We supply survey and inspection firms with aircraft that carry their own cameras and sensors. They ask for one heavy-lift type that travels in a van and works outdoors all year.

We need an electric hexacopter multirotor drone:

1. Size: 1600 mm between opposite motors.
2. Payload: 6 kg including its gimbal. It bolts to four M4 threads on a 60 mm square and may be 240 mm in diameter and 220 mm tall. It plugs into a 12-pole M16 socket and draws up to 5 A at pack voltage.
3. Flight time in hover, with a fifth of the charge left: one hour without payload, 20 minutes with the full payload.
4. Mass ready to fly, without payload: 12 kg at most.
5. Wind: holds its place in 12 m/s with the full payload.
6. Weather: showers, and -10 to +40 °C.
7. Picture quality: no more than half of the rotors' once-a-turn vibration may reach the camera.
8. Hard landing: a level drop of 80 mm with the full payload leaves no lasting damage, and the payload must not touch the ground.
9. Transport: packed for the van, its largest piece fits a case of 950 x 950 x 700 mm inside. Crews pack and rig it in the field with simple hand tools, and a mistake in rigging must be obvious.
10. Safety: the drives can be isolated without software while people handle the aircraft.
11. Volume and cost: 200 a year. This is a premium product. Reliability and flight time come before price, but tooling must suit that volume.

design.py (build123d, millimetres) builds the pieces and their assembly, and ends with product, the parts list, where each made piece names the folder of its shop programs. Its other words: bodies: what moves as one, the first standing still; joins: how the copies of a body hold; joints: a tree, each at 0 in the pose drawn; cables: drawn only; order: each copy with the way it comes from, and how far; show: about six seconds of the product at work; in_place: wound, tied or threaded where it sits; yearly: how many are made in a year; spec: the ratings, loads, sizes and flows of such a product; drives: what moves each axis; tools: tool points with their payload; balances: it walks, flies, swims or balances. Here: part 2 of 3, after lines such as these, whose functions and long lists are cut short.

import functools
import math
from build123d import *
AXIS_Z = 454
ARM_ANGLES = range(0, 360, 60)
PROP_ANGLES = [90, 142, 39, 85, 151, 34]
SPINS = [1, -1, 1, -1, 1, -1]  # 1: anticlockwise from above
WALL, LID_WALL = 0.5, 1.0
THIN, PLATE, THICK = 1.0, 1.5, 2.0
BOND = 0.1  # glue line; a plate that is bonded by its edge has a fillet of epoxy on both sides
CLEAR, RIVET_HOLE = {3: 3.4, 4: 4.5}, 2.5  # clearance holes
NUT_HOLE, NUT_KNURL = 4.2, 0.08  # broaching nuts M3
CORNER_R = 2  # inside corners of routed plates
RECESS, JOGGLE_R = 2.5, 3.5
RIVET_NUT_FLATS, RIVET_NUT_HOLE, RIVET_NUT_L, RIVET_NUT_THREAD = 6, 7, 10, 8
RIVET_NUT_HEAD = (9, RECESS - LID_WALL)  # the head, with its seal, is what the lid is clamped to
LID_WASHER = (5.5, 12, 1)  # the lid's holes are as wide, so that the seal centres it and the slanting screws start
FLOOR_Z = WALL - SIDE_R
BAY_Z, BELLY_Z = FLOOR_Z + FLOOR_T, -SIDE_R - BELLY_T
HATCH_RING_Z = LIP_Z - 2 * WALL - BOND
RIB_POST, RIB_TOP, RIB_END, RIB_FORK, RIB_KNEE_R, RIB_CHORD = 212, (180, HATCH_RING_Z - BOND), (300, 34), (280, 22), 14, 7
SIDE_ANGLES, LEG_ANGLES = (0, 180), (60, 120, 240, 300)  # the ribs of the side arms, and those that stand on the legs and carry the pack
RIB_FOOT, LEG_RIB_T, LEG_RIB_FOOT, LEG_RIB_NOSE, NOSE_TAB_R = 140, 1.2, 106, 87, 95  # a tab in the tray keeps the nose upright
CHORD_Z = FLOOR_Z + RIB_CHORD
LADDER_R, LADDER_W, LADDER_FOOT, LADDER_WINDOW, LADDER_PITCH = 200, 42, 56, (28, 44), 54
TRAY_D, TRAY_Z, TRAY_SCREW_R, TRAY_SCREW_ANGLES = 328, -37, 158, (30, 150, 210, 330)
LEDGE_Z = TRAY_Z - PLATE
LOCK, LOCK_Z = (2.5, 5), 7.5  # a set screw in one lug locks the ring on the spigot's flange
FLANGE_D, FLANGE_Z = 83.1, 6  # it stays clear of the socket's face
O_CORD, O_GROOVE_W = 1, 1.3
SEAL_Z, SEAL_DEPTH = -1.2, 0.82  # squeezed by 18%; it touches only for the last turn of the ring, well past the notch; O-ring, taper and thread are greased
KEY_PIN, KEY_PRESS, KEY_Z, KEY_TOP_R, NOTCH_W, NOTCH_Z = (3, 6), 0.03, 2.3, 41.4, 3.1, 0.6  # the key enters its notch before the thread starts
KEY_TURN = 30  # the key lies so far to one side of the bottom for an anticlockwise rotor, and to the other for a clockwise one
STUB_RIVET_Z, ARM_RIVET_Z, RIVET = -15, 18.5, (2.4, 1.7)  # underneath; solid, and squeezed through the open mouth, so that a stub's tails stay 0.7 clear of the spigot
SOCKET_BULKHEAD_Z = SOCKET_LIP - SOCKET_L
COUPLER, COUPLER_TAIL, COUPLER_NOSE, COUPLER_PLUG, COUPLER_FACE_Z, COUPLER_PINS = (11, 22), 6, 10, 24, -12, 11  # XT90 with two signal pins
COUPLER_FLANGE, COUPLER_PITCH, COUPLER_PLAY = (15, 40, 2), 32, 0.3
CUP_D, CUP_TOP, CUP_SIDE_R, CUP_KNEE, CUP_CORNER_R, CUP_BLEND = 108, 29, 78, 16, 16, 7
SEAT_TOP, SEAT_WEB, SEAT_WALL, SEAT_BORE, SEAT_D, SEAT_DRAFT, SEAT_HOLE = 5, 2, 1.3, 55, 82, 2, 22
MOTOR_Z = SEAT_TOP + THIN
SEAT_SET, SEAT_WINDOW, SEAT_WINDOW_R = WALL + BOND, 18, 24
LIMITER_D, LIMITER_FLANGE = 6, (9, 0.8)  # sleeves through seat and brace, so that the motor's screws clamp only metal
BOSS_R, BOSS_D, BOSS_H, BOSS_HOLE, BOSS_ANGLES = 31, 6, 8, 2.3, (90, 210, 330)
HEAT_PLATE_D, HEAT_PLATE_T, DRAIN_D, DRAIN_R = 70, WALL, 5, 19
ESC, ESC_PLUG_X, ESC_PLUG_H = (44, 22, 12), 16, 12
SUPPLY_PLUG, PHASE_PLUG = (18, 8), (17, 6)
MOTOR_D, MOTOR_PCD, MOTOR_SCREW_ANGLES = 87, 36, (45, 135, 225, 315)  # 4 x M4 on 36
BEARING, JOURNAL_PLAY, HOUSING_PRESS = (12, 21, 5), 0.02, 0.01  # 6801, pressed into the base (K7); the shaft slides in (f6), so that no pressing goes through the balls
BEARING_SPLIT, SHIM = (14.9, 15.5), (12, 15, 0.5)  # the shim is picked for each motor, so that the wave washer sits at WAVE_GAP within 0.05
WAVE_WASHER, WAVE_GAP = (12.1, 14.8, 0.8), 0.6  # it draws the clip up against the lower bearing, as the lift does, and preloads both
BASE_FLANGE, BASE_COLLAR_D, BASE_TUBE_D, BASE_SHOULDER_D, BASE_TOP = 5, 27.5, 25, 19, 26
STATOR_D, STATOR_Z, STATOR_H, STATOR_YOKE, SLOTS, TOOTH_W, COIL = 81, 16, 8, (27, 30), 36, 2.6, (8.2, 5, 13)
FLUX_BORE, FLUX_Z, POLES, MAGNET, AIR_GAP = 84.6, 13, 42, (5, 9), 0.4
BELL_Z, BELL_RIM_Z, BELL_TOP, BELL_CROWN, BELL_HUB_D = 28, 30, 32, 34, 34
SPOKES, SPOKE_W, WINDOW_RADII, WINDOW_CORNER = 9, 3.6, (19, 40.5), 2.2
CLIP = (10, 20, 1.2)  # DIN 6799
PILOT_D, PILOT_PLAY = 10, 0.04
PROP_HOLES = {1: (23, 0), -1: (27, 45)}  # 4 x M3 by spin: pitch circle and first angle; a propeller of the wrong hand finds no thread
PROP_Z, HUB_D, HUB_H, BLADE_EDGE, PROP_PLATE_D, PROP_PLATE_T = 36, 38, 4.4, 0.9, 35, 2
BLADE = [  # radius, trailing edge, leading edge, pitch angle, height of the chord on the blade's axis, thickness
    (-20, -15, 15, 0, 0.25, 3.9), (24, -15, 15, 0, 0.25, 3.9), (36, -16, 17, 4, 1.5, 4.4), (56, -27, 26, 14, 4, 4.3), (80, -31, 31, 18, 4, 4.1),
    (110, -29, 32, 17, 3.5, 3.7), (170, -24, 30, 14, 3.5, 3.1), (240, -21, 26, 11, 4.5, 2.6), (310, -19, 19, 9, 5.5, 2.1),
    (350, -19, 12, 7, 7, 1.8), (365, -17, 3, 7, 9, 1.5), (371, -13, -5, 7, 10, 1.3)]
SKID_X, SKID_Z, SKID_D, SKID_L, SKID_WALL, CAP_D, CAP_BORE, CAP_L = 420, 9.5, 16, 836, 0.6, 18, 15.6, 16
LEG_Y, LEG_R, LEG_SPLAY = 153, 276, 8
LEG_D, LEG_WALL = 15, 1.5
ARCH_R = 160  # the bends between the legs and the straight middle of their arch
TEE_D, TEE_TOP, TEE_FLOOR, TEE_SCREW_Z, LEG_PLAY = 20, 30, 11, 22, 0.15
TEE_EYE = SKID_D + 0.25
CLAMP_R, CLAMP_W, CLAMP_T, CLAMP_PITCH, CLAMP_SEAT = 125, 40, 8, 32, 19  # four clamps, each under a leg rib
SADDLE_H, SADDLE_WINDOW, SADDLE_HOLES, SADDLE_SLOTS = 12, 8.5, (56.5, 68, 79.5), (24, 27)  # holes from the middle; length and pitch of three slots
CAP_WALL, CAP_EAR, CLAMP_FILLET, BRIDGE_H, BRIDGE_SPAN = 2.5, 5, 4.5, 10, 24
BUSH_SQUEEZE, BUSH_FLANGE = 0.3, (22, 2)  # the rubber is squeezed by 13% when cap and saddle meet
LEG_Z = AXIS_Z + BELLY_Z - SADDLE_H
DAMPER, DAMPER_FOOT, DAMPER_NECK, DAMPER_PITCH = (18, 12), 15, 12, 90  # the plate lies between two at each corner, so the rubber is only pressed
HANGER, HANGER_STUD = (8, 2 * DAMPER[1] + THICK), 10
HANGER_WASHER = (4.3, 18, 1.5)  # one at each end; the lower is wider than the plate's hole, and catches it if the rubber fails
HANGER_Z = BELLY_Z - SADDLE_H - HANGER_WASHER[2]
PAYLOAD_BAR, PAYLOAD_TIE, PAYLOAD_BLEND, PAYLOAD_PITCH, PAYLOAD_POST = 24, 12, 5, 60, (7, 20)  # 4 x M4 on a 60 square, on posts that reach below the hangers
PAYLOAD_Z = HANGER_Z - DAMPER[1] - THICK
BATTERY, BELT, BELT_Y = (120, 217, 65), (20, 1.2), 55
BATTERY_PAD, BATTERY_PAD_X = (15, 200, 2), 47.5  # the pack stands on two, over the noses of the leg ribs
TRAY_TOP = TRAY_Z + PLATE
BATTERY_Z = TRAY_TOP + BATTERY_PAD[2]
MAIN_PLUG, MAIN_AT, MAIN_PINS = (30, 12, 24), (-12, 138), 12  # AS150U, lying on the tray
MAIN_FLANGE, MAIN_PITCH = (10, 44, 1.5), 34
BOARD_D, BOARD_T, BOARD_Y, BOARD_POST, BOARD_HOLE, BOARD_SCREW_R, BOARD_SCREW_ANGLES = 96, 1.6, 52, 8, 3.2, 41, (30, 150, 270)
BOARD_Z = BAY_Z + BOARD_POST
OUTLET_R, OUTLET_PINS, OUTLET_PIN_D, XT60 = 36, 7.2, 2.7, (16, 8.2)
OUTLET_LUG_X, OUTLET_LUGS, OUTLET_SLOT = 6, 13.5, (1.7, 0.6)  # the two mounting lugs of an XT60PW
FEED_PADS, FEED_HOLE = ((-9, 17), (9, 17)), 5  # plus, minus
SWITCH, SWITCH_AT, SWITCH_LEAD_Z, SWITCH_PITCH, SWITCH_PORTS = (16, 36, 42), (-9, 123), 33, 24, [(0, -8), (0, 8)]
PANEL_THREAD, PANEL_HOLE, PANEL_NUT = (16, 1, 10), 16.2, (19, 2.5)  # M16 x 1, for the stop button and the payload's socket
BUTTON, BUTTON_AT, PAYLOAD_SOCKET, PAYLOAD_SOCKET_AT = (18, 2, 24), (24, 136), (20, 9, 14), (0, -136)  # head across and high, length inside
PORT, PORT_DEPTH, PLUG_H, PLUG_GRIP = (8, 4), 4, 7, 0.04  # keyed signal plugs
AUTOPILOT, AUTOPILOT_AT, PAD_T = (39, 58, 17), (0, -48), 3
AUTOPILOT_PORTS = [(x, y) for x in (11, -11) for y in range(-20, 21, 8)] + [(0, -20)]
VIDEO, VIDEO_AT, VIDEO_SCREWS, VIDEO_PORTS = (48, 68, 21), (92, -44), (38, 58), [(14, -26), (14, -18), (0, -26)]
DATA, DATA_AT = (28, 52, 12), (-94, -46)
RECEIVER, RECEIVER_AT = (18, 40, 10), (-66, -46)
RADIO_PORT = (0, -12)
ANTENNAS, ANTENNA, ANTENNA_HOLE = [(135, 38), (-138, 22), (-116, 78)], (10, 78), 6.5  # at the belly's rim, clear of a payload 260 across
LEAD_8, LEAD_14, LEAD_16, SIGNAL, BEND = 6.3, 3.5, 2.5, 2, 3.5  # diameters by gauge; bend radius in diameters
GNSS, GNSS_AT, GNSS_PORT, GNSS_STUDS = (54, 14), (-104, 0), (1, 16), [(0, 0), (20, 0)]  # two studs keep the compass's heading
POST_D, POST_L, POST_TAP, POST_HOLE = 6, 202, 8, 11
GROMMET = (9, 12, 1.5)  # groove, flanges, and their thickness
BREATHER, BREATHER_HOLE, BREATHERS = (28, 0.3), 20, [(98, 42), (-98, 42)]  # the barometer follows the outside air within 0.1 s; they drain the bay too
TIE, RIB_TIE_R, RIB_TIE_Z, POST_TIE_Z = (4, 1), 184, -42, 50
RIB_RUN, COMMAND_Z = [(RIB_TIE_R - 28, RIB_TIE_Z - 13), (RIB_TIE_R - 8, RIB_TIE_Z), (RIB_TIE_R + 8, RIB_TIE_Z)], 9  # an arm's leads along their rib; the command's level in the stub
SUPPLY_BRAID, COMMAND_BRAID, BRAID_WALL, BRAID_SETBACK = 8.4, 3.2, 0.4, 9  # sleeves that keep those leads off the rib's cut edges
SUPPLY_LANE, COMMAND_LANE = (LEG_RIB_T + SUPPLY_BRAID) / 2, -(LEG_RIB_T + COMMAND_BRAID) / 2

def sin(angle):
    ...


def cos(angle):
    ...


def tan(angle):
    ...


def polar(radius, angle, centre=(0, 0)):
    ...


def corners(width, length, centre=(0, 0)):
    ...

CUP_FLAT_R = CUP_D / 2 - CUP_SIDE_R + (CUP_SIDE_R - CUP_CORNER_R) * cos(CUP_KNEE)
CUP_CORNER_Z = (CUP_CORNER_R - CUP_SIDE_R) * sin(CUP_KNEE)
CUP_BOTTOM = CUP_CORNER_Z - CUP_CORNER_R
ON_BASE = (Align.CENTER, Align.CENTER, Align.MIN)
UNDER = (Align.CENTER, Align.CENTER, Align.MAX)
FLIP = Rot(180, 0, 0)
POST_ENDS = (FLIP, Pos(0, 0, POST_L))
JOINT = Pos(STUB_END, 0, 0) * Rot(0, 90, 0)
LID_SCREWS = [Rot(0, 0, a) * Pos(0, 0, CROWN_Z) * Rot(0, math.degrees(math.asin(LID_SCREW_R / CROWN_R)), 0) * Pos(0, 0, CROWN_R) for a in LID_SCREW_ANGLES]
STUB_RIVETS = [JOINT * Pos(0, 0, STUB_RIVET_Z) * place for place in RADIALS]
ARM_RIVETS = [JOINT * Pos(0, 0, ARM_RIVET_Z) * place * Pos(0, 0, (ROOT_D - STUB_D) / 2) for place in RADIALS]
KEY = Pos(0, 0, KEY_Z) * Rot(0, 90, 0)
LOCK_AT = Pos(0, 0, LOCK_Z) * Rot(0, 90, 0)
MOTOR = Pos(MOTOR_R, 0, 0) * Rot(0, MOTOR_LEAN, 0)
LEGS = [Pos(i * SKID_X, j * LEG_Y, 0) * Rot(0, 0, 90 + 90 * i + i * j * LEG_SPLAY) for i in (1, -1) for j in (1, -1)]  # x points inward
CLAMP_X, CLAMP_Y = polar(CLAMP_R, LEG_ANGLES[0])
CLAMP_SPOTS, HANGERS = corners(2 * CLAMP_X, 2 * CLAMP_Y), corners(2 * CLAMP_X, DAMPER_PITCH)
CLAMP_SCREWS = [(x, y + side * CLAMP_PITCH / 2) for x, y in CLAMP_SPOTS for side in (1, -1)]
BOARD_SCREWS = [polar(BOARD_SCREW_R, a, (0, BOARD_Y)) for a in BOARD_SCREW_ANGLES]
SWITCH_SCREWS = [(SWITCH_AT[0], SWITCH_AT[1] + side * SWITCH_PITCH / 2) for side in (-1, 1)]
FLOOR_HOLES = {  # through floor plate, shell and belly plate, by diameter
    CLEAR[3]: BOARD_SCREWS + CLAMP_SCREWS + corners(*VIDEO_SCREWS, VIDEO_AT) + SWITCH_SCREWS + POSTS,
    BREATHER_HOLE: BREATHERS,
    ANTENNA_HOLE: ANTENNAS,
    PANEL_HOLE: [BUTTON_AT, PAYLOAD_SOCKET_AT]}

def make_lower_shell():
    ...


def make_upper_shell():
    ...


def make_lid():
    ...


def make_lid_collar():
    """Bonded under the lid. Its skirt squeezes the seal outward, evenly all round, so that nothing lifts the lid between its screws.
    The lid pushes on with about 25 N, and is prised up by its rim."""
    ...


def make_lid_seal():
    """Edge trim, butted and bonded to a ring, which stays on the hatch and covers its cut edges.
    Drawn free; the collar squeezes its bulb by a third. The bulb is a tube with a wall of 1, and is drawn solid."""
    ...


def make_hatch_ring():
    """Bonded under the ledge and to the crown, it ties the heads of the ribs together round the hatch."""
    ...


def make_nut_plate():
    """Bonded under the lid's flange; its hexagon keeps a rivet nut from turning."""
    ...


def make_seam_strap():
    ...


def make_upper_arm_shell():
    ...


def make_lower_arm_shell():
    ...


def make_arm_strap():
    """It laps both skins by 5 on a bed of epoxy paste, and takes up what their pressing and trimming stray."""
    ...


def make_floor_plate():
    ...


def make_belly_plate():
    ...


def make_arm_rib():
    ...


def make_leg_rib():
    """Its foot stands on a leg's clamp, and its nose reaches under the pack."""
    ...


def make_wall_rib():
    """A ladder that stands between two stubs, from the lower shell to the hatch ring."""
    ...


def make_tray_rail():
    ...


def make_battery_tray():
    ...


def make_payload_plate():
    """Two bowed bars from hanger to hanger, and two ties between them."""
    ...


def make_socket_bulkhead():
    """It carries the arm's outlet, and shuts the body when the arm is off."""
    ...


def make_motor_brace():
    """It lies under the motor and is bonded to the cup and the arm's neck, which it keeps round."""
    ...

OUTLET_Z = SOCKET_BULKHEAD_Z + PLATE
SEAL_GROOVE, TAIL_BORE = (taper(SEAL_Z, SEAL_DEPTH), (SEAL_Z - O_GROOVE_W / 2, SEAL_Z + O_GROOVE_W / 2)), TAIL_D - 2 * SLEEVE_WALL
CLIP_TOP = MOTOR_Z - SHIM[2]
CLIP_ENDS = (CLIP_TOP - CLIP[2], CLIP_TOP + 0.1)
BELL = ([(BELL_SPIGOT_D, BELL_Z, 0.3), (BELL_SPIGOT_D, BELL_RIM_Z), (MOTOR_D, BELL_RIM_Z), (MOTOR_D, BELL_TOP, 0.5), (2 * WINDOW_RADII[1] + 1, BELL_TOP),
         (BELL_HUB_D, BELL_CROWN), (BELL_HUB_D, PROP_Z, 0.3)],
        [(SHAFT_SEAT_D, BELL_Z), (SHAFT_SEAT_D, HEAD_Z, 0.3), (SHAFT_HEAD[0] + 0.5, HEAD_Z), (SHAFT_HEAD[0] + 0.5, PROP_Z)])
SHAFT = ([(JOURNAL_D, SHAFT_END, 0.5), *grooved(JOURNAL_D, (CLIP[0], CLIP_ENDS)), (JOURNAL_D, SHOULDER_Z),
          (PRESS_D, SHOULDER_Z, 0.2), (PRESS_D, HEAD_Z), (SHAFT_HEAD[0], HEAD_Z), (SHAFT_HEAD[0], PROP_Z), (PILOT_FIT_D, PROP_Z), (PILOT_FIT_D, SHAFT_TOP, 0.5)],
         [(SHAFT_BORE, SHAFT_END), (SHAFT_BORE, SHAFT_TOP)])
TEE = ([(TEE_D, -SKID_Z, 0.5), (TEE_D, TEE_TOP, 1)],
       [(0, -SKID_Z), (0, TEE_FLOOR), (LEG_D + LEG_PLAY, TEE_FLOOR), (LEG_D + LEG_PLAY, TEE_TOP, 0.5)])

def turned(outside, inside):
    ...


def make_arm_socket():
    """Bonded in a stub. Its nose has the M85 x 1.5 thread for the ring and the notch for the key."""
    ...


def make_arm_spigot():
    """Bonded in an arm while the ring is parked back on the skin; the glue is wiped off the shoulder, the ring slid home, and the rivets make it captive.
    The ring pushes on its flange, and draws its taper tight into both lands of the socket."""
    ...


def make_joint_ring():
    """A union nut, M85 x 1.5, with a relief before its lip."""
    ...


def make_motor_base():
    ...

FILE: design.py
def bell_window():
    """The opening between two spokes, on +x."""
    with BuildSketch() as window:
        Circle(WINDOW_RADII[1])
        Circle(WINDOW_RADII[0], mode=Mode.SUBTRACT)
        apex = (SPOKE_W / 2 / sin(180 / SPOKES), 0)
        Polygon(apex, polar(MOTOR_D, -180 / SPOKES, apex), polar(MOTOR_D, 180 / SPOKES, apex), align=None, mode=Mode.INTERSECT)
        fillet(window.vertices().filter_by(lambda v: abs(v.Y) > 1), WINDOW_CORNER)
    return window.sketch


def motor_bell(spin):
    """With its shaft and magnet ring it is balanced to G6.3, by epoxy putty inside the rim."""
    pcd, start = PROP_HOLES[spin]
    with BuildPart() as bell:
        with BuildSketch(Plane.XZ):
            add(turned(*BELL))
        revolve(axis=Axis.Z)
        with BuildSketch(Plane.XY.offset(BELL_Z)):
            with PolarLocations(0, SPOKES):
                add(bell_window())
            with PolarLocations(pcd / 2, 4, start):
                Circle(3 / 2)
        extrude(amount=PROP_Z - BELL_Z, mode=Mode.SUBTRACT)
    return bell.part


def make_motor_bell_ccw():
    return motor_bell(1)


def make_motor_bell_cw():
    return motor_bell(-1)


def make_motor_shaft():
    with BuildPart() as shaft:
        with BuildSketch(Plane.XZ):
            add(turned(*SHAFT))
        revolve(axis=Axis.Z)
    return shaft.part


# ---- Motor seat and plates


def seat_room():
    """What lies under the seat: the space for the speed controller."""
    with BuildPart() as room:
        with BuildSketch(Plane.XY.offset(CUP_BOTTOM + SEAT_SET)):
            Circle(SEAT_BORE / 2)
        extrude(amount=SEAT_TOP - SEAT_WEB - CUP_BOTTOM - SEAT_SET, taper=SEAT_DRAFT)
        fillet(room.edges().sort_by(Axis.Z)[-1], 1)
    return room.part


def seat_windows():
    """The two openings for the leads."""
    with BuildPart() as windows:
        with BuildSketch(Plane.XY.offset(CUP_BOTTOM + SEAT_SET + SEAT_WALL)):
            with PolarLocations(SEAT_WINDOW_R + 4, 2):
                Rectangle(8, SEAT_WINDOW)
        extrude(amount=SEAT_TOP - CUP_BOTTOM, taper=-3)
    return windows.part


def make_motor_seat():
    floor, foot = CUP_BOTTOM + SEAT_SET, CUP_BOTTOM + SEAT_SET + SEAT_WALL
    with BuildPart() as seat:
        with BuildSketch(Plane.XZ):
            with Locations((0, CUP_CORNER_Z)):
                SlotCenterToCenter(2 * CUP_FLAT_R, 2 * (CUP_CORNER_R - SEAT_SET))
                SlotCenterToCenter(2 * CUP_FLAT_R, 2 * (CUP_CORNER_R - SEAT_SET - SEAT_WALL), mode=Mode.SUBTRACT)
                Rectangle(SEAT_D / 2, CUP_CORNER_R, align=(Align.MIN, Align.MAX), mode=Mode.INTERSECT)
        revolve(axis=Axis.Z)
        with BuildSketch(Plane.XY.offset(floor)):
            Circle(SEAT_BORE / 2 + SEAT_WALL)
        extrude(amount=SEAT_TOP - floor, taper=SEAT_DRAFT)
        fillet(seat.edges().sort_by(Axis.Z)[-1], SEAT_WEB)
        fillet(seat.edges().filter_by(GeomType.CIRCLE).filter_by(lambda e: abs(e.arc_center.Z - foot) < 0.01 and abs(e.radius - SEAT_BORE / 2 - SEAT_WALL) < 0.2), 0.8)
        with BuildSketch(Plane.XY.offset(foot)):
            with Locations(*[polar(BOSS_R, a) for a in BOSS_ANGLES]):
                Circle(BOSS_D / 2)
        extrude(amount=BOSS_H, taper=1)
        add([seat_room(), seat_windows()], mode=Mode.SUBTRACT)
        with Locations((0, 0, floor)):
            with Locations(*[polar(BOSS_R, a) for a in BOSS_ANGLES]):
                Cylinder(BOSS_HOLE / 2, SEAT_WALL + BOSS_H, align=ON_BASE, mode=Mode.SUBTRACT)
        with Locations((0, 0, SEAT_TOP)):
            Hole(SEAT_HOLE / 2, SEAT_WEB)
            with Locations(*[polar(MOTOR_PCD / 2, a) for a in MOTOR_SCREW_ANGLES]):
                Hole(LIMITER_D / 2, SEAT_WEB)
    return seat.part


def make_heat_plate():
    with BuildPart() as plate:
        with BuildSketch():
            Circle(HEAT_PLATE_D / 2)
            with Locations(*[polar(BOSS_R, a) for a in BOSS_ANGLES]):
                Circle(CLEAR[3] / 2, mode=Mode.SUBTRACT)
            with PolarLocations(DRAIN_R, 2, 90):
                Circle(DRAIN_D / 2, mode=Mode.SUBTRACT)
        extrude(amount=HEAT_PLATE_T)
    return plate.part


# ---- Propellers


def blade_rows(count=48):
    """The blade's rows at even steps along its outline, on curves that never overshoot the given ones."""
    steps = [math.hypot(b[0] - a[0], max(abs(b[1] - a[1]), abs(b[2] - a[2]))) for a, b in zip(BLADE, BLADE[1:])]
    rates = [[(v - u) / h for u, v in zip(a, b)] for a, b, h in zip(BLADE, BLADE[1:], steps)]
    slopes = [rates[0], *([2 * p * q / (p + q) if p * q > 0 else 0 for p, q in zip(a, b)] for a, b in zip(rates, rates[1:])), rates[-1]]
    rows = []
    for i in range(count):
        s, k = i * sum(steps) / (count - 1), 0
        while k < len(steps) - 1 and s > steps[k]:
            s, k = s - steps[k], k + 1
        t, h = s / steps[k], steps[k]
        rows.append([(1 + 2 * t) * (1 - t) ** 2 * a + t * (1 - t) ** 2 * h * p + t * t * (3 - 2 * t) * b + t * t * (t - 1) * h * q
                     for a, b, p, q in zip(BLADE[k], BLADE[k + 1], slopes[k], slopes[k + 1])])
    return rows


def aerofoil(spin, radius, back, front, pitch, lift, thick):
    """A flat-bottomed section; its edges are drawn blunt."""
    def spot(share, height):
        y = front + share * (back - front)
        return Vector(radius, spin * y, lift + y * tan(pitch) + height)

    top = [spot(share, BLADE_EDGE + bulge * (thick - BLADE_EDGE)) for share, bulge in ((0, 0), (0.08, 0.58), (0.33, 1), (0.68, 0.68), (1, 0))]
    return Wire([Edge.make_spline(top, parameters=[0, 0.12, 0.36, 0.68, 1]), *Wire.make_polygon([top[-1], spot(1, 0), spot(0, 0), top[0]], close=False).edges()])


@functools.cache
def propeller_blank(spin):
    with BuildPart() as blade:
        add(Solid.make_loft([aerofoil(spin, *row) for row in blade_rows()]))
        split(bisect_by=Plane.YZ.offset(PILOT_D / 2 + 1))
    with BuildPart() as blank:
        with BuildSketch():
            Circle(HUB_D / 2)
        extrude(amount=HUB_H, taper=1)
        with PolarLocations(0, 2):
            add(blade.part)
    return blank.part


def propeller(spin):
    pcd, start = PROP_HOLES[spin]
    with BuildPart() as prop:
        add(propeller_blank(spin))
        Hole(PILOT_D / 2)
        with PolarLocations(pcd / 2, 4, start):
            Hole(CLEAR[3] / 2)
    return prop.part


def make_propeller_ccw():
    return propeller(1)


def make_propeller_cw():
    return propeller(-1)


def make_propeller_plate():
    with BuildPart() as plate:
        with BuildSketch():
            Circle(PROP_PLATE_D / 2)
            Circle(PILOT_D / 2 + 0.2, mode=Mode.SUBTRACT)
            for pcd, start in PROP_HOLES.values():  # one plate serves both hands
                with PolarLocations(pcd / 2, 4, start):
                    Circle(CLEAR[3] / 2, mode=Mode.SUBTRACT)
        extrude(amount=PROP_PLATE_T)
    return plate.part


# ---- Landing gear


ARCH_REACH, ARCH_SETBACK = (LEG_Y - CLAMP_Y) / sin(LEG_SPLAY), ARCH_R * tan(LEG_SPLAY / 2)  # from a foot to the corner of the bend, and from there to the bend's ends
ARCH_MIDDLE = SKID_X - ARCH_REACH * cos(LEG_SPLAY) - ARCH_SETBACK


def make_leg_arch():
    """A left and a right leg in one tube. It rocks in two rubber bushes, which keep its bending out of the body."""
    def along(x, z):
        return (LEGS[0] * Pos(x, 0, z)).position

    foot, knee, hip, bend = along(0, SKID_Z + TEE_FLOOR), along(0, LEG_Z - LEG_R), along(LEG_R, LEG_Z), along(ARCH_REACH - ARCH_SETBACK, LEG_Z)
    with BuildPart() as arch:
        with BuildLine():
            Line(foot, knee)
            TangentArc(knee, hip, tangent=(0, 0, 1))
            Line(hip, bend)
            TangentArc(bend, (ARCH_MIDDLE, CLAMP_Y, LEG_Z), tangent=bend - hip)
            mirror(about=Plane.YZ)
            Line((ARCH_MIDDLE, CLAMP_Y, LEG_Z), (-ARCH_MIDDLE, CLAMP_Y, LEG_Z))
        with BuildSketch(Plane(foot)):
            Circle(LEG_D / 2)
            Circle(LEG_D / 2 - LEG_WALL, mode=Mode.SUBTRACT)
        sweep()
    return arch.part


def make_skid():
    with BuildPart() as skid:
        with BuildSketch():
            Circle(SKID_D / 2)
            Circle(SKID_D / 2 - SKID_WALL, mode=Mode.SUBTRACT)
        extrude(amount=SKID_L / 2, both=True)
    return skid.part


def make_skid_tee():
    with BuildPart() as tee:
        with BuildSketch(Plane.XZ):
            add(turned(*TEE))
        revolve(axis=Axis.Z)
        Cylinder(TEE_EYE / 2, 2 * TEE_D, rotation=(90, 0, 0), mode=Mode.SUBTRACT)
        with Locations((TEE_D / 2, 0, TEE_SCREW_Z)):
            Cylinder(3 / 2, 8, rotation=(0, 90, 0), mode=Mode.SUBTRACT)
    return tee.part


def saddle_outline():
    with BuildSketch() as outline:
        RectangleRounded(2 * CLAMP_Y + CLAMP_W, SADDLE_H, 1, align=(Align.CENTER, Align.MIN))
        with GridLocations(2 * CLAMP_Y, 0, 2, 1):
            Circle(CLAMP_SEAT / 2, mode=Mode.SUBTRACT)
        with Locations((0, SADDLE_H / 2)):
            with Locations(*[(side * x, 0) for x in SADDLE_HOLES for side in (-1, 1)]):
                Circle(SADDLE_WINDOW / 2, mode=Mode.SUBTRACT)
            with GridLocations(SADDLE_SLOTS[1], 0, 3, 1):
                SlotOverall(SADDLE_SLOTS[0], SADDLE_WINDOW, mode=Mode.SUBTRACT)
    return outline.sketch


def cap_outline():
    with BuildSketch() as outline:
        Circle(CLAMP_SEAT / 2 + CAP_WALL)
        Rectangle(CLAMP_W, CLAMP_SEAT, align=(Align.CENTER, Align.MIN), mode=Mode.INTERSECT)
        RectangleRounded(CLAMP_W, CAP_EAR, 1, align=(Align.CENTER, Align.MIN))
        fillet(outline.vertices().filter_by(lambda v: abs(v.Y - CAP_EAR) < 0.01 and abs(v.X) < CLAMP_PITCH / 2), CLAMP_FILLET)
        Circle(CLAMP_SEAT / 2, mode=Mode.SUBTRACT)
    return outline.sketch


def bridge_outline():
    with BuildSketch() as outline:
        RectangleRounded(CLAMP_W, BRIDGE_H, 1, align=(Align.CENTER, Align.MIN))
        RectangleRounded(BRIDGE_SPAN, 2 * (CHORD_Z + BOND - BAY_Z), CLAMP_FILLET, mode=Mode.SUBTRACT)
    return outline.sketch


def clamp_block(outline, screws, hole):
    """A piece of the legs' clamps. It stands on y = 0, and its screws pass through along y."""
    with BuildPart() as block:
        with BuildSketch():
            add(outline)
        extrude(amount=CLAMP_T / 2, both=True)
        with Locations(*screws):
            Hole(hole / 2)
    return block.part


CLAMP_HOLES = [Pos(side * CLAMP_PITCH / 2, 0, 0) * Rot(90, 0, 0) for side in (-1, 1)]
SADDLE_SCREWS = [Pos(side * CLAMP_Y, 0, 0) * place for side in (-1, 1) for place in CLAMP_HOLES]
SADDLE_HANGERS = [Pos(side * DAMPER_PITCH / 2, 0, 0) * Rot(90, 0, 0) for side in (-1, 1)]


def make_leg_saddle():
    """A beam, bonded under the belly from a front leg rib to a rear one. It seats both arches and carries two of the payload's hangers."""
    with BuildPart() as saddle:
        add(clamp_block(saddle_outline(), SADDLE_SCREWS, CLEAR[3]))
        with Locations(*SADDLE_HANGERS):
            Hole(4 / 2)
    return saddle.part


def make_leg_cap():
    """Two screws from below draw it onto the saddle, round the bush, and run on through the floor into the bridge."""
    return clamp_block(cap_outline(), CLAMP_HOLES, CLEAR[3])


def make_saddle_bridge():
    """It straddles the lower chord of a leg rib, so that a leg pulls on the rib and not on the floor. Its holes are tapped through."""
    return clamp_block(bridge_outline(), CLAMP_HOLES, 3)


def make_leg_bush():
    """Drawn free."""
    flange, thick = BUSH_FLANGE
    with BuildPart() as bush:
        Cylinder(CLAMP_SEAT / 2 + BUSH_SQUEEZE, CLAMP_T)
        with Locations(*[(0, 0, side * (CLAMP_T + thick) / 2) for side in (-1, 1)]):
            Cylinder(flange / 2, thick)
        Hole((LEG_D + BOND) / 2)
    return bush.part


def make_receiver_post():
    """Two stand on the floor, and the tray steadies them."""
    with BuildPart() as post:
        Cylinder(POST_D / 2, POST_L, align=ON_BASE)
        with Locations(*POST_ENDS):
            CounterBoreHole(2.5 / 2, 3 / 2, POST_TAP, POST_HOLE)
    return post.part


# ---- Electrics


def make_distribution_board():
    with BuildPart() as board:
        with BuildSketch():
            Circle(BOARD_D / 2)
            with Locations(*[polar(BOARD_SCREW_R, a) for a in BOARD_SCREW_ANGLES]):
                Circle(BOARD_HOLE / 2, mode=Mode.SUBTRACT)
            with Locations(*FEED_PADS):
                Circle(FEED_HOLE / 2, mode=Mode.SUBTRACT)
            with PolarLocations(OUTLET_R, len(ARM_ANGLES)):
                with GridLocations(0, OUTLET_PINS, 1, 2):
                    Circle(OUTLET_PIN_D / 2, mode=Mode.SUBTRACT)
            with PolarLocations(OUTLET_R + OUTLET_LUG_X, len(ARM_ANGLES)):
                with GridLocations(0, OUTLET_LUGS, 1, 2):
                    SlotOverall(*OUTLET_SLOT, mode=Mode.SUBTRACT)
        extrude(amount=BOARD_T)
    return board.part


def keyed(width, height):
    """The section of a power plug: two corners are cut so that it goes in one way only."""
    with BuildSketch() as section:
        Rectangle(width, height)
        chamfer(section.vertices().group_by(Axis.X)[-1], height / 4)
    return section.sketch


def make_outlet():
    """XT60 socket with bent pins and two mounting lugs; it points to +x."""
    width, height = XT60
    with BuildPart() as outlet:
        with BuildSketch(Plane.YZ.offset(-2).shift_origin((-2, 0, height / 2))):
            add(keyed(width, height))
        extrude(amount=12)
        with BuildSketch(Plane.YZ.offset(10).shift_origin((10, 0, height / 2))):
            add(keyed(width - 2, height - 2))
        extrude(amount=7)
        with GridLocations(0, OUTLET_PINS, 1, 2):
            Cylinder(OUTLET_PIN_D / 2 - BOND, BOARD_T + 1, align=UNDER)
        with Locations((OUTLET_LUG_X, 0, height / 2)):
            with GridLocations(0, OUTLET_LUGS, 1, 2):
                Box(OUTLET_SLOT[0] - OUTLET_SLOT[1], OUTLET_SLOT[1] - 2 * BOND, height / 2 + BOARD_T + 1, align=UNDER)
    return outlet.part


def make_power_plug():
    """XT60 plug; its mouth is at x = 0."""
    width, height = XT60
    with BuildPart() as plug:
        for size, depth, mode in (((width, height), 16, Mode.ADD), ((width - 2 - PLUG_GRIP, height - 2 - PLUG_GRIP), 7, Mode.SUBTRACT)):
            with BuildSketch(Plane.YZ):
                add(keyed(*size))
            extrude(amount=depth, mode=mode)
    return plug.part


def make_arm_outlet():
    """Its flange is screwed to the bulkhead, and its nose points out of the socket."""
    with BuildPart() as outlet:
        with BuildSketch(Plane.XY.offset(OUTLET_Z - COUPLER_TAIL)):
            RectangleRounded(*COUPLER, CORNER_R)
        extrude(amount=COUPLER_FACE_Z - OUTLET_Z + COUPLER_TAIL)
        with BuildSketch(Plane.XY.offset(OUTLET_Z)):
            RectangleRounded(*COUPLER_FLANGE[:2], 4)
            with GridLocations(0, COUPLER_PITCH, 1, 2):
                Circle(CLEAR[3] / 2, mode=Mode.SUBTRACT)
        extrude(amount=COUPLER_FLANGE[2])
        with BuildSketch(Plane.XY.offset(COUPLER_FACE_Z)):
            add(keyed(COUPLER[1] - 3, COUPLER[0] - 3), rotation=90)
        extrude(amount=COUPLER_NOSE)
        chamfer(outlet.faces().sort_by(Axis.Z)[-1].edges(), 0.8)
    return outlet.part


def make_arm_plug():
    """It hangs on slack leads, and is pushed on by hand and in sight before the arm goes home, so it takes no load from the joint."""
    with BuildPart() as plug:
        with BuildSketch(Plane.XY.offset(COUPLER_FACE_Z)):
            RectangleRounded(*COUPLER, CORNER_R)
        extrude(amount=COUPLER_PLUG)
        with BuildSketch(Plane.XY.offset(COUPLER_FACE_Z)):
            add(keyed(COUPLER[1] - 3 - PLUG_GRIP, COUPLER[0] - 3 - PLUG_GRIP), rotation=90)
        extrude(amount=COUPLER_NOSE + 0.5, mode=Mode.SUBTRACT)
        chamfer(plug.faces().sort_by(Axis.Z)[0].inner_wires()[0].edges(), 0.5)
    return plug.part


def main_plug(way):
    with BuildPart() as plug:
        with BuildSketch(Plane.YZ):
            add(keyed(MAIN_PLUG[2], MAIN_PLUG[1]), rotation=90)
        extrude(amount=way * MAIN_PLUG[0])
        with BuildSketch(Plane.YZ):
            add(keyed(*(size - 3 + way * PLUG_GRIP / 2 for size in MAIN_PLUG[:0:-1])), rotation=90)
        extrude(amount=-12, mode=Mode.ADD if way > 0 else Mode.SUBTRACT)
    return plug.part


def make_battery_plug():
    return main_plug(1)


def make_battery_socket():
    """Its flange is screwed to the tray, so that one hand pulls the plug."""
    with BuildPart() as socket:
        add(main_plug(-1))
        with BuildSketch(Plane.XZ.offset(-MAIN_PLUG[1] / 2)):
            with Locations((-MAIN_PLUG[0] / 2, 0)):
                RectangleRounded(*MAIN_FLANGE[:2], 4)
                with GridLocations(0, MAIN_PITCH, 1, 2):
                    Circle(CLEAR[3] / 2, mode=Mode.SUBTRACT)
        extrude(amount=MAIN_FLANGE[2])
    return socket.part


def make_battery():
    with BuildPart() as battery:
        Box(*BATTERY, align=ON_BASE)
        fillet(battery.edges(), 5)
    return battery.part


def make_battery_pad():
    with BuildPart() as pad:
        Box(*BATTERY_PAD, align=ON_BASE)
    return pad.part


def make_battery_strap():
    (width, thick), under = BELT, BATTERY_Z - TRAY_Z
    with BuildPart() as strap:
        with BuildSketch(Plane.XZ) as loop:
            for grow, mode in ((thick, Mode.ADD), (0, Mode.SUBTRACT)):
                with BuildSketch(mode=mode) as outline:
                    with Locations((0, (BATTERY[2] - under) / 2)):
                        Rectangle(BATTERY[0] + 2 * grow, BATTERY[2] + under + 2 * grow)
                    fillet(outline.vertices().group_by(Axis.Y)[-1], 5 + grow)
        extrude(amount=width / 2, both=True)
        with Locations((BATTERY[0] / 4, 0, BATTERY[2] + thick)):  # buckle
            Box(12, width + 6, 2.5, align=ON_BASE)
    return strap.part


def make_tie(width, height, corner):
    """A tie, drawn up round a bundle of that section; the bundle runs along z."""
    with BuildPart() as tie:
        with BuildSketch():
            RectangleRounded(width + 2 * TIE[1], height + 2 * TIE[1], corner + TIE[1])
            RectangleRounded(width, height, corner, mode=Mode.SUBTRACT)
        extrude(amount=TIE[0] / 2, both=True)
    return tie.part


def make_rib_tie():
    """Drawn up round a rib's top chord and the sleeve on either side of it; the bundle runs along z."""
    with BuildSketch() as bundle:
        Rectangle(RIB_CHORD, LEG_RIB_T)
        for lane, d in ((SUPPLY_LANE, SUPPLY_BRAID), (COMMAND_LANE, COMMAND_BRAID)):
            with Locations((0, lane)):
                Circle(d / 2)
        make_hull(mode=Mode.REPLACE)
    with BuildPart() as tie:
        with BuildSketch():
            offset(bundle.sketch, amount=TIE[1], kind=Kind.INTERSECTION)
            add(bundle.sketch, mode=Mode.SUBTRACT)
        extrude(amount=TIE[0] / 2, both=True)
    return tie.part


def rib_run(top):
    """The corners of a lead's way along a rib, as radius and height: up to the tie, on to that level in the stub, and out past the fork."""
    return [*RIB_RUN, (RIB_FORK[0] - 20, top), (RIB_FORK[0] + 14, top)]


def make_lead_sleeve(d, lead, top):
    """Self-closing braid, wrapped round the leads wherever they lie on a rib."""
    first, *bends, last = (Vector(u, 0, v) for u, v in rib_run(top))
    start, end = (a + (b - a).normalized() * BRAID_SETBACK for a, b in ((first, bends[0]), (last, bends[-1])))
    with BuildPart() as sleeve:
        with BuildLine() as path:
            FilletPolyline(start, *bends, end, radius=BEND * lead)
        with BuildSketch(Plane(path.line @ 0, z_dir=path.line % 0)):
            Circle(d / 2)
            Circle(d / 2 - BRAID_WALL, mode=Mode.SUBTRACT)
        sweep()
    return sleeve.part


def make_grommet():
    groove, flange, thick = GROMMET
    with BuildPart() as grommet:
        Cylinder(groove / 2, PLATE, align=ON_BASE)
        with Locations((0, 0, -thick), (0, 0, PLATE)):
            Cylinder(flange / 2, thick, align=ON_BASE)
        Hole(POST_D / 2 - 0.1)
    return grommet.part


def make_breather():
    with BuildPart() as patch:
        Cylinder(BREATHER[0] / 2, BREATHER[1], align=ON_BASE)
    return patch.part


def module(size, ports, aerial=False):
    """A cased module with keyed sockets in its top, and an antenna socket at its rear."""
    with BuildPart() as case:
        Box(*size, align=ON_BASE)
        fillet(case.edges().filter_by(Axis.Z), 3)
        with BuildSketch(Plane.XY.offset(size[2])):
            with Locations(*ports):
                add(keyed(*PORT))
        extrude(amount=-PORT_DEPTH, mode=Mode.SUBTRACT)
        if aerial:
            with Locations((0, size[1] / 2 + 2, size[2] / 2)):
                Cylinder(2.5, 4, rotation=(90, 0, 0))
    return case.part


def make_main_switch():
    """It lies in the pack's plus lead, which enters at its rear and leaves at its front."""
    with BuildPart() as switch:
        add(module(SWITCH, SWITCH_PORTS))
        with GridLocations(0, SWITCH_PITCH, 1, 2):
            Cylinder(3 / 2, 7, align=ON_BASE, mode=Mode.SUBTRACT)
    return switch.part


def panel_body(head, height, length):
    """A part for a hole in the belly: its head, with a seal, hangs under z = 0, and its thread and tail point up."""
    d, _, threaded = PANEL_THREAD
    with BuildPart() as body:
        Cylinder(head / 2, height, align=UNDER)
        Cylinder(d / 2, threaded, align=ON_BASE)
        Cylinder(d / 2 - 1, length, align=ON_BASE)
        chamfer(body.edges().sort_by(Axis.Z)[0], 1)
    return body.part


def make_stop_button():
    with BuildPart() as button:
        add(panel_body(*BUTTON))
        with Locations((0, 0, -BUTTON[1])):
            Cylinder(BUTTON[0] / 3, 1.5, align=UNDER)
    return button.part


def make_payload_socket():
    with BuildPart() as socket:
        add(panel_body(*PAYLOAD_SOCKET))
        with BuildSketch(Plane.XY.offset(-PAYLOAD_SOCKET[1])):
            Circle(PANEL_THREAD[0] / 2)
            Circle(PANEL_THREAD[0] / 2 - 2, mode=Mode.SUBTRACT)
            with Locations((0, PANEL_THREAD[0] / 2 - 2)):  # keyway
                Rectangle(2, 2)
            with PolarLocations(4, 9):
                Circle(0.5)
            with PolarLocations(1.5, 3):
                Circle(0.5)
        extrude(amount=PAYLOAD_SOCKET[1] - 2, mode=Mode.SUBTRACT)
    return socket.part


def make_flight_controller():
    return module(AUTOPILOT, AUTOPILOT_PORTS)


def make_video_link():
    with BuildPart() as link:
        add(module(VIDEO, VIDEO_PORTS, aerial=True))
        with Locations((0, 10, VIDEO[2])):  # grille of its fan
            with GridLocations(5, 0, 6, 1):
                Box(2.5, 28, 4, mode=Mode.SUBTRACT)
        with GridLocations(*VIDEO_SCREWS, 2, 2):
            Cylinder(3 / 2, 7, align=ON_BASE, mode=Mode.SUBTRACT)
    return link.part


def make_data_radio():
    return module(DATA, [RADIO_PORT], aerial=True)


def make_control_receiver():
    return module(RECEIVER, [RADIO_PORT], aerial=True)


def make_plug(size, height):
    """A keyed plug that stands in a socket whose mouth is at z = 0."""
    with BuildPart() as plug:
        with BuildSketch(Plane.XY.offset(-PORT_DEPTH)):
            add(keyed(size[0] + PLUG_GRIP, size[1] + PLUG_GRIP))
        extrude(amount=height)
    return plug.part


def make_foam_pad():
    with BuildPart() as pad:
        with BuildSketch():
            RectangleRounded(AUTOPILOT[0] - 3, AUTOPILOT[1] - 4, 3)
        extrude(amount=PAD_T)
    return pad.part


def make_satellite_receiver():
    with BuildPart() as puck:
        Cylinder(GNSS[0] / 2, GNSS[1], align=ON_BASE)
        fillet(puck.edges().sort_by(Axis.Z)[-1], 6)
        with Locations(*GNSS_STUDS):
            Cylinder(3 / 2, 6, align=UNDER)
        with BuildSketch():
            with Locations(GNSS_PORT):
                add(keyed(*PORT))
        extrude(amount=PORT_DEPTH, mode=Mode.SUBTRACT)
    return puck.part

def make_antenna():
    with BuildPart() as antenna:
        Cylinder(ANTENNA[0] / 2, 14, align=UNDER)
        Cone(ANTENNA[0] / 2 - 2, ANTENNA[0] / 2 - 0.5, ANTENNA[1], align=UNDER)
        fillet(antenna.edges().sort_by(Axis.Z)[0], 2)
        Cylinder(6 / 2, 10, align=ON_BASE)
    return antenna.part


def make_speed_controller():
    with BuildPart() as controller:
        Box(*ESC, align=ON_BASE)
        fillet(controller.edges().filter_by(Axis.Z), 2)
        with Locations((0, 0, ESC[2])):
            with GridLocations(0, 4, 1, 5):
                Box(ESC[0] / 2 - 2, 2, 4, mode=Mode.SUBTRACT)
        with BuildSketch(Plane.XY.offset(ESC[2])):
            for side, size in ((-1, SUPPLY_PLUG), (1, PHASE_PLUG)):
                with Locations((side * ESC_PLUG_X, 0)):
                    add(keyed(*size), rotation=90)
        extrude(amount=-PORT_DEPTH, mode=Mode.SUBTRACT)
    return controller.part


def make_stator():
    inner, outer = STATOR_YOKE
    with BuildPart() as stator:
        with BuildSketch(Plane.XY.offset(STATOR_Z)):
            Circle(outer)
            Circle(inner, mode=Mode.SUBTRACT)
            Circle(BASE_TUBE_D / 2 + 2.5)
            with PolarLocations(inner / 2, 6, 15):
                Rectangle(inner + 1, 2.5)
            with PolarLocations((outer + STATOR_D / 2) / 2 - 0.5, SLOTS):
                Rectangle(STATOR_D / 2 - outer, TOOTH_W)
            with PolarLocations(STATOR_D / 2 - 0.7, SLOTS):  # pole shoes
                Rectangle(1.2, 2 * TOOTH_W)
            Circle(BASE_TUBE_D / 2 + 0.02, mode=Mode.SUBTRACT)
        extrude(amount=STATOR_H)
    return stator.part


def make_winding():
    length, width, height = COIL
    start, middle = STATOR_YOKE[1] + 0.5, STATOR_Z + STATOR_H / 2
    with BuildPart() as coil:
        with BuildSketch(Plane.YZ.offset(start).shift_origin((start, 0, middle))):
            SlotOverall(height, width, rotation=90)
            Rectangle(TOOTH_W, STATOR_H, mode=Mode.SUBTRACT)
        extrude(amount=length)
    with BuildPart() as winding:
        with BuildSketch(Plane.XY.offset(middle - height / 2 + 0.5)):  # links between the coils
            Circle(start + 1)
            Circle(start - 1, mode=Mode.SUBTRACT)
        extrude(amount=1.2)
        with PolarLocations(0, SLOTS):
            add(coil.part)
    return winding.part


def make_magnet_ring():
    face = STATOR_D / 2 + AIR_GAP
    with BuildPart() as ring:
        with BuildSketch(Plane.XY.offset(FLUX_Z)):
            Circle(MOTOR_D / 2)
            Circle(FLUX_BORE / 2, mode=Mode.SUBTRACT)
        extrude(amount=BELL_RIM_Z - FLUX_Z)
        with Locations((0, 0, STATOR_Z + STATOR_H / 2)):
            with PolarLocations(face + 1, POLES):
                Box(2, *MAGNET)
    return ring.part


# ---- Standard parts

BUTTON_HEADS = {3: (5.7, 1.65, 2), 4: (7.6, 2.2, 2.5)}  # ISO 7380: head diameter, height, key


def make_button_screw(d, length):
    head, height, key = BUTTON_HEADS[d]
    with BuildPart() as screw:
        with BuildSketch(Plane.XZ):
            with BuildLine():
                Polyline((key * 0.65, height), (0, height), (0, -length), (0.38 * d, -length), (d / 2, 0.12 * d - length), (d / 2, 0), (head / 2, 0), (head / 2, 0.15 * height))
                RadiusArc((head / 2, 0.15 * height), (key * 0.65, height), -0.7 * head)
            make_face()
        revolve(axis=Axis.Z)
        with BuildSketch(Plane.XY.offset(height)):
            RegularPolygon(key / 2, 6, major_radius=False)
        extrude(amount=-0.7 * height, mode=Mode.SUBTRACT)
    return screw.part


def make_dowel(d, length):
    with BuildPart() as pin:
        Cylinder(d / 2, length, align=ON_BASE)
        chamfer(pin.edges().filter_by(GeomType.CIRCLE), d / 10)
    return pin.part


def make_rivet(d, grip):
    """As set."""
    head, height = 1.75 * d, 0.6 * d
    with BuildPart() as rivet:
        with BuildSketch(Plane.XZ):
            with BuildLine():
                Polyline((head / 2, 0), (d / 2, 0), (d / 2, -grip), (head / 2, -grip))
                for end, z in ((1, 0), (-1, -grip)):
                    TangentArc((0, z + end * height), (head / 2, z), tangent=(1, 0))
                Line((0, height), (0, -grip - height))
            make_face()
        revolve(axis=Axis.Z)
    return rivet.part


def make_tapping_screw(d, length, head, height):
    with BuildPart() as screw:
        Cylinder(head / 2, height, align=ON_BASE)
        fillet(screw.edges().sort_by(Axis.Z)[-1], height / 2)
        Cylinder(d / 2, length - 0.8 * d, align=UNDER)
        with Locations((0, 0, -length)):
            Cone(0.3, d / 2, 0.8 * d, align=ON_BASE)
        with Locations((0, 0, height)):
            with PolarLocations(0, 2, 0, 180):
                Box(head / 2, 0.7, height, mode=Mode.SUBTRACT)
    return screw.part


def make_set_screw(d, length):
    with BuildPart() as screw:
        Cylinder(d / 2, length, align=UNDER)
        chamfer(screw.edges().sort_by(Axis.Z)[0], d / 6)
        with BuildSketch():
            RegularPolygon(d / 4, 6, major_radius=False)
        extrude(amount=-length / 2, mode=Mode.SUBTRACT)
    return screw.part


def make_ring(bore, outside, height):
    """A washer, shim or bearing ring."""
    with BuildPart() as ring:
        Cylinder(outside / 2, height, align=ON_BASE)
        Hole(bore / 2)
    return ring.part


def make_hexagon(d, flats, height):
    """A nut or a threaded post."""
    with BuildPart() as nut:
        with BuildSketch():
            RegularPolygon(flats / 2, 6, major_radius=False)
            Circle(d / 2, mode=Mode.SUBTRACT)
        extrude(amount=height)
    return nut.part


def make_hanger():
    """It hangs under z = 0, with its stud upward."""
    with BuildPart() as hanger:
        Cylinder(HANGER[0] / 2, HANGER[1], align=UNDER)
        Cylinder(4 / 2, HANGER_STUD, align=ON_BASE)
        with Locations(Pos(0, 0, -HANGER[1]) * FLIP):
            Hole(4 / 2, HANGER_STUD)
    return hanger.part


def make_flanged_nut(d, head, height, shank, depth):
    """A broaching nut or a compression limiter: the head stands on z = 0, the shank goes down."""
    with BuildPart() as nut:
        Cylinder(head / 2, height, align=ON_BASE)
        Cylinder(shank / 2, depth, align=UNDER)
        Hole(d / 2)
    return nut.part


def make_rivet_nut():
    """M4, with a hexagon under its head and a closed end."""
    head, height = RIVET_NUT_HEAD
    with BuildPart() as nut:
        Cylinder(head / 2, height, align=ON_BASE)
        with BuildSketch():
            RegularPolygon(RIVET_NUT_FLATS / 2, 6, major_radius=False, rotation=30)
        extrude(amount=-RIVET_NUT_L / 2)
        Cylinder(RIVET_NUT_FLATS / 2 - 0.1, RIVET_NUT_L, align=UNDER)
        with Locations((0, 0, height)):
            Hole(4 / 2, height + RIVET_NUT_THREAD)
    return nut.part


def make_shaft_clip():
    groove, outside, thick = CLIP
    with BuildPart() as clip:
        with BuildSketch():
            Circle(outside / 2)
            Circle(groove / 2, mode=Mode.SUBTRACT)
            Rectangle(outside, 0.85 * groove, align=(Align.MIN, Align.CENTER), mode=Mode.SUBTRACT)
        extrude(amount=thick)
    return clip.part


def make_o_ring(bore):
    """As it lies in its groove."""
    with BuildPart() as ring:
        Torus((bore + O_CORD) / 2, O_CORD / 2)
    return ring.part


def make_damper():
    """A hollow ball, as fitted. It stands on z = 0, and its neck goes halfway through the plate."""
    (d, height), foot, bore, neck = DAMPER, DAMPER_FOOT / 2, HANGER[0] / 2, BOND - THICK / 2
    with BuildPart() as damper:
        with BuildSketch(Plane.XZ):
            with BuildLine():
                Polyline((bore, 2), (bore, neck), (DAMPER_NECK / 2, neck), (DAMPER_NECK / 2, 0), (foot, 0))
                ThreePointArc((foot, 0), (d / 2, height / 2), (foot, height))
                Polyline((foot, height), (bore, height), (bore, height - 2))
                ThreePointArc((bore, height - 2), (d / 2 - 2.5, height / 2), (bore, 2))
            make_face()
        revolve(axis=Axis.Z)
    return damper.part


def make_skid_cap():
    with BuildPart() as cap:
        with Locations((0, 0, 2)):
            Cylinder(CAP_D / 2, CAP_L, align=UNDER)
        fillet(cap.edges().sort_by(Axis.Z)[-1], 3)
        Cylinder(CAP_BORE / 2, CAP_L, align=UNDER, mode=Mode.SUBTRACT)
    return cap.part


# ---- Places

DECK = Pos(0, 0, AXIS_Z)
ARMS = [DECK * Rot(0, 0, a) for a in ARM_ANGLES]
JOINTS = [arm * JOINT for arm in ARMS]
KEYED = [joint * Rot(0, 0, spin * KEY_TURN) for joint, spin in zip(JOINTS, SPINS)]
MOTORS = [arm * MOTOR for arm in ARMS]
ROTORS = [motor * Rot(0, 0, p - a) for motor, p, a in zip(MOTORS, PROP_ANGLES, ARM_ANGLES)]
BEARING_LEVELS = (MOTOR_Z, BASE_TOP - BEARING[2])
BOARD = DECK * Pos(0, BOARD_Y, BOARD_Z)
OUTLETS = [BOARD * Rot(0, 0, a) * Pos(OUTLET_R, 0, BOARD_T) for a in ARM_ANGLES]
POWER_PLUGS = [outlet * Pos(10, 0, XT60[1] / 2) for outlet in OUTLETS]
MAIN = DECK * Pos(*MAIN_AT, TRAY_TOP + MAIN_PLUG[1] / 2) * Rot(-90, 0, 0)
PUCK = DECK * Pos(*GNSS_AT, BAY_Z + POST_L)
FEED_SIDES = [1 if cos(a) > 0 else -1 for a in ARM_ANGLES]  # the side of each arm rib on which the supply runs
RIBS = [f"Arm rib-{SIDE_ANGLES.index(a) + 1}" if a in SIDE_ANGLES else f"Leg rib-{LEG_ANGLES.index(a) + 1}" for a in ARM_ANGLES]
UPRIGHT = Rot(90, 90, 0)  # a piece of the clamps, with its length along y
TEES = [Pos(i * SKID_X, j * LEG_Y, SKID_Z) * Rot(0, 0, 90 + 90 * i) for i in (1, -1) for j in (1, -1)]
SKIDS = [Pos(i * SKID_X, 0, SKID_Z) * Rot(90, 0, 0) for i in (1, -1)]
AUTOPILOT_TOP = BAY_Z + PAD_T + AUTOPILOT[2]
PORTS = [DECK * Pos(at[0] + x, at[1] + y, top) for at, top, spots in (
    (AUTOPILOT_AT, AUTOPILOT_TOP, AUTOPILOT_PORTS), (VIDEO_AT, BAY_Z + VIDEO[2], VIDEO_PORTS),
    (DATA_AT, BAY_Z + DATA[2], [RADIO_PORT]), (RECEIVER_AT, BAY_Z + RECEIVER[2], [RADIO_PORT]),
    (SWITCH_AT, BAY_Z + SWITCH[2], SWITCH_PORTS)) for x, y in spots] + [PUCK * Pos(*GNSS_PORT) * FLIP]


def placed(piece, places):
    return [place * piece for place in places]


def level(spots, z, turn=Rot()):
    """Places in the body at these x and y, at height z."""
    return [DECK * Pos(x, y, z) * turn for x, y in spots]


def each(frames, *places):
    return [frame * place for frame in frames for place in places]


def circle(radius, angles, z, turn=Rot()):
    return [Pos(*polar(radius, a), z) * turn for a in angles]


if __name__ == "__main__":
    tray_screws = [polar(TRAY_SCREW_R, a) for a in TRAY_SCREW_ANGLES]
    payload_posts, hanger_end, arch_z = corners(PAYLOAD_PITCH, PAYLOAD_PITCH), HANGER_Z - HANGER[1], BELLY_Z - SADDLE_H
    m3x5, m3x6, m3x8, m3x12, m3x25, m4x8, m4x10 = (make_button_screw(*size) for size in ((3, 5), (3, 6), (3, 8), (3, 12), (3, 25), (4, 8), (4, 10)))
    m3_nut = make_flanged_nut(3, 5.6, 1.5, NUT_HOLE + NUT_KNURL, PLATE)
    ears = each(JOINTS, *[Pos(0, side * COUPLER_PITCH / 2, OUTLET_Z) for side in (1, -1)])
    limiters = each(MOTORS, *circle(MOTOR_PCD / 2, MOTOR_SCREW_ANGLES, SEAT_TOP - SEAT_WEB, FLIP))
    lid_screws = each([DECK], *LID_SCREWS)
    assembly = Compound(children=[
        DECK * make_lower_shell(),  # Lower shell-1
        DECK * make_upper_shell(),  # Upper shell-1
        *placed(make_seam_strap(), ARMS),  # Seam strap
        DECK * Pos(0, 0, HATCH_RING_Z) * make_hatch_ring(),  # Hatch ring-1
        DECK * Pos(0, 0, FLOOR_Z) * make_floor_plate(),  # Floor plate-1
        *placed(make_arm_rib(), [DECK * Rot(0, 0, a) * Pos(0, THIN / 2, 0) * Rot(90, 0, 0) for a in SIDE_ANGLES]),  # Arm rib
        *placed(make_leg_rib(), [DECK * Rot(0, 0, a) * Pos(0, LEG_RIB_T / 2, 0) * Rot(90, 0, 0) for a in LEG_ANGLES]),  # Leg rib
        *placed(make_wall_rib(), each(ARMS, Rot(0, 0, 120) * Pos(0, THIN - LADDER_R, 0) * Rot(90, 0, 0))),  # Wall rib
        *placed(make_tray_rail(), each(ARMS[::3], Pos(0, 0, LEDGE_Z))),  # Tray rail
        *placed(m3_nut, level(tray_screws, LEDGE_Z, FLIP)),  # Tray nut
        DECK * Pos(0, 0, TRAY_Z) * make_battery_tray(),  # Battery tray-1
        *placed(m3x5, level(tray_screws, TRAY_TOP)),  # Tray screw
        DECK * make_lid(),  # Lid-1
        DECK * make_lid_collar(),  # Lid collar-1
        DECK * make_lid_seal(),  # Lid seal-1
        *placed(make_nut_plate(), each(lid_screws, Pos(0, 0, -RECESS - WALL - 2 * BOND - PLATE))),  # Nut plate
        *placed(make_rivet_nut(), each(lid_screws, Pos(0, 0, -RECESS))),  # Lid nut
        *placed(make_ring(*LID_WASHER), lid_screws),  # Lid washer
        *placed(m4x8, each(lid_screws, Pos(0, 0, LID_WASHER[2]))),  # Lid screw
        DECK * Pos(0, 0, BELLY_Z) * make_belly_plate(),  # Belly plate-1
        *placed(make_leg_arch(), [Rot(0, 0, a) for a in (0, 180)]),  # Leg arch
        *placed(make_leg_bush(), level(CLAMP_SPOTS, arch_z, UPRIGHT)),  # Leg bush
        *placed(make_leg_saddle(), level([(-CLAMP_X, 0), (CLAMP_X, 0)], arch_z, UPRIGHT)),  # Leg saddle
        *placed(make_saddle_bridge(), level(CLAMP_SPOTS, BAY_Z, UPRIGHT)),  # Saddle bridge
        *placed(make_leg_cap(), level(CLAMP_SPOTS, arch_z, UPRIGHT * FLIP)),  # Leg cap
        *placed(m3x25, level(CLAMP_SCREWS, arch_z - CAP_EAR, FLIP)),  # Cap screw
        *placed(make_skid(), SKIDS),  # Skid
        *placed(make_skid_tee(), TEES),  # Skid tee
        *placed(make_set_screw(3, 3), each(TEES, Pos(LEG_D / 2 + 3, 0, TEE_SCREW_Z) * Rot(0, 90, 0))),  # Tee screw
        *placed(make_skid_cap(), each(SKIDS, Pos(0, 0, SKID_L / 2), FLIP * Pos(0, 0, SKID_L / 2))),  # Skid cap
        *placed(make_hanger(), level(HANGERS, HANGER_Z)),  # Hanger
        *placed(make_damper(), level(HANGERS, PAYLOAD_Z + THICK) + level(HANGERS, PAYLOAD_Z, FLIP)),  # Damper
        *placed(make_ring(*HANGER_WASHER), level(HANGERS, HANGER_Z) + level(HANGERS, hanger_end, FLIP)),  # Hanger washer
        *placed(m4x8, level(HANGERS, hanger_end - HANGER_WASHER[2], FLIP)),  # Damper screw
        DECK * Pos(0, 0, PAYLOAD_Z) * make_payload_plate(),  # Payload plate-1
        *placed(make_hexagon(4, *PAYLOAD_POST), level(payload_posts, PAYLOAD_Z, FLIP)),  # Payload post
        *placed(m4x8, level(payload_posts, PAYLOAD_Z + THICK)),  # Payload screw
        *placed(make_arm_socket(), KEYED),  # Arm socket
        *placed(make_arm_spigot(), KEYED),  # Arm spigot
        *placed(make_joint_ring(), KEYED),  # Joint ring
        *placed(make_set_screw(*LOCK), each(KEYED, LOCK_AT * Pos(0, 0, FLANGE_D / 2 + LOCK[1]))),  # Lock screw
        *placed(make_o_ring(SEAL_GROOVE[0]), each(JOINTS, Pos(0, 0, SEAL_Z))),  # O-ring
        *placed(make_dowel(*KEY_PIN), each(KEYED, KEY * Pos(0, 0, KEY_TOP_R - KEY_PIN[1]))),  # Key pin
        *placed(make_rivet(*RIVET), each(ARMS, *STUB_RIVETS) + each(ARMS, *ARM_RIVETS)),  # Joint rivet
        *placed(make_socket_bulkhead(), each(JOINTS, Pos(0, 0, SOCKET_BULKHEAD_Z))),  # Socket bulkhead
        *placed(m3_nut, each(ears, Pos(0, 0, -PLATE) * FLIP)),  # Bulkhead nut
        *placed(m3x5, each(ears, Pos(0, 0, COUPLER_FLANGE[2]))),  # Plug screw
        *placed(make_arm_outlet(), JOINTS),  # Arm outlet
        *placed(make_arm_plug(), JOINTS),  # Arm plug
        *placed(make_lower_arm_shell(), ARMS),  # Lower arm shell
        *placed(make_upper_arm_shell(), ARMS),  # Upper arm shell
        *placed(make_arm_strap(), each(ARMS, Rot(), FLIP)),  # Arm strap
        *placed(make_motor_seat(), MOTORS),  # Motor seat
        *placed(make_motor_brace(), each(MOTORS, Pos(0, 0, SEAT_TOP))),  # Motor brace
        *placed(make_heat_plate(), each(MOTORS, Pos(0, 0, CUP_BOTTOM - HEAT_PLATE_T))),  # Heat plate
        *placed(make_tapping_screw(2.9, 9.5, 5.5, 2.4), each(MOTORS, *circle(BOSS_R, BOSS_ANGLES, CUP_BOTTOM - HEAT_PLATE_T, FLIP))),  # Plate screw
        *placed(make_speed_controller(), each(MOTORS, Pos(0, 0, CUP_BOTTOM))),  # Speed controller
        *placed(make_plug(SUPPLY_PLUG, ESC_PLUG_H), each(MOTORS, Pos(-ESC_PLUG_X, 0, CUP_BOTTOM + ESC[2]) * Rot(0, 0, 90))),  # Supply plug
        *placed(make_plug(PHASE_PLUG, ESC_PLUG_H), each(MOTORS, Pos(ESC_PLUG_X, 0, CUP_BOTTOM + ESC[2]) * Rot(0, 0, 90))),  # Phase plug
        *placed(make_motor_base(), MOTORS),  # Motor base
        *placed(make_flanged_nut(CLEAR[4], *LIMITER_FLANGE, LIMITER_D + NUT_KNURL, SEAT_WEB + THIN), limiters),  # Compression limiter
        *placed(m4x10, each(limiters, Pos(0, 0, LIMITER_FLANGE[1]))),  # Motor screw
        *placed(make_stator(), MOTORS),  # Stator
        *placed(make_winding(), MOTORS),  # Winding
        *placed(make_ring(BEARING_SPLIT[1], *BEARING[1:]), each(MOTORS, *[Pos(0, 0, z) for z in BEARING_LEVELS])),  # Bearing outer ring
        *placed(make_ring(BEARING[0], BEARING_SPLIT[0], BEARING[2]), each(ROTORS, *[Pos(0, 0, z) for z in BEARING_LEVELS])),  # Bearing inner ring
        *placed(make_motor_bell_ccw(), ROTORS[0::2]),  # Motor bell CCW
        *placed(make_motor_bell_cw(), ROTORS[1::2]),  # Motor bell CW
        *placed(make_magnet_ring(), ROTORS),  # Magnet ring
        *placed(make_motor_shaft(), ROTORS),  # Motor shaft
        *placed(make_ring(*WAVE_WASHER), each(ROTORS, Pos(0, 0, BASE_TOP))),  # Wave washer
        *placed(make_ring(*SHIM), each(ROTORS, Pos(0, 0, CLIP_TOP))),  # Shim
        *placed(make_shaft_clip(), each(ROTORS, Pos(0, 0, CLIP_ENDS[0]))),  # Shaft clip
        *placed(make_propeller_ccw(), each(ROTORS[0::2], Pos(0, 0, PROP_Z))),  # Propeller CCW
        *placed(make_propeller_cw(), each(ROTORS[1::2], Pos(0, 0, PROP_Z))),  # Propeller CW
        *placed(make_propeller_plate(), each(ROTORS, Pos(0, 0, PROP_Z + HUB_H))),  # Propeller plate
        *placed(m3x12, [rotor * place for rotor, spin in zip(ROTORS, SPINS) for place in circle(PROP_HOLES[spin][0] / 2, range(PROP_HOLES[spin][1], 360, 90), PROP_Z + HUB_H + PROP_PLATE_T)]),  # Propeller screw
        BOARD * make_distribution_board(),  # Distribution board-1
        *placed(make_hexagon(3, 5.5, BOARD_POST), level(BOARD_SCREWS, BAY_Z)),  # Board post
        *placed(m3x5, level(BOARD_SCREWS, BOARD_Z + BOARD_T)),  # Board screw
        *placed(m3x6, level(BOARD_SCREWS, BELLY_Z, FLIP)),  # Post screw
        *placed(make_outlet(), OUTLETS),  # Outlet
        *placed(make_power_plug(), POWER_PLUGS),  # Power plug
        DECK * Pos(*SWITCH_AT, BAY_Z) * make_main_switch(),  # Main switch-1
        *placed(m3x8, level(SWITCH_SCREWS, BELLY_Z, FLIP)),  # Switch screw
        DECK * Pos(*BUTTON_AT, BELLY_Z) * make_stop_button(),  # Stop button-1
        DECK * Pos(*PAYLOAD_SOCKET_AT, BELLY_Z) * make_payload_socket(),  # Payload socket-1
        *placed(make_hexagon(PANEL_THREAD[0], *PANEL_NUT), level(FLOOR_HOLES[PANEL_HOLE], BAY_Z)),  # Panel nut
        DECK * Pos(*AUTOPILOT_AT, BAY_Z) * make_foam_pad(),  # Foam pad-1
        DECK * Pos(*AUTOPILOT_AT, BAY_Z + PAD_T) * make_flight_controller(),  # Flight controller-1
        DECK * Pos(*VIDEO_AT, BAY_Z) * make_video_link(),  # Video link-1
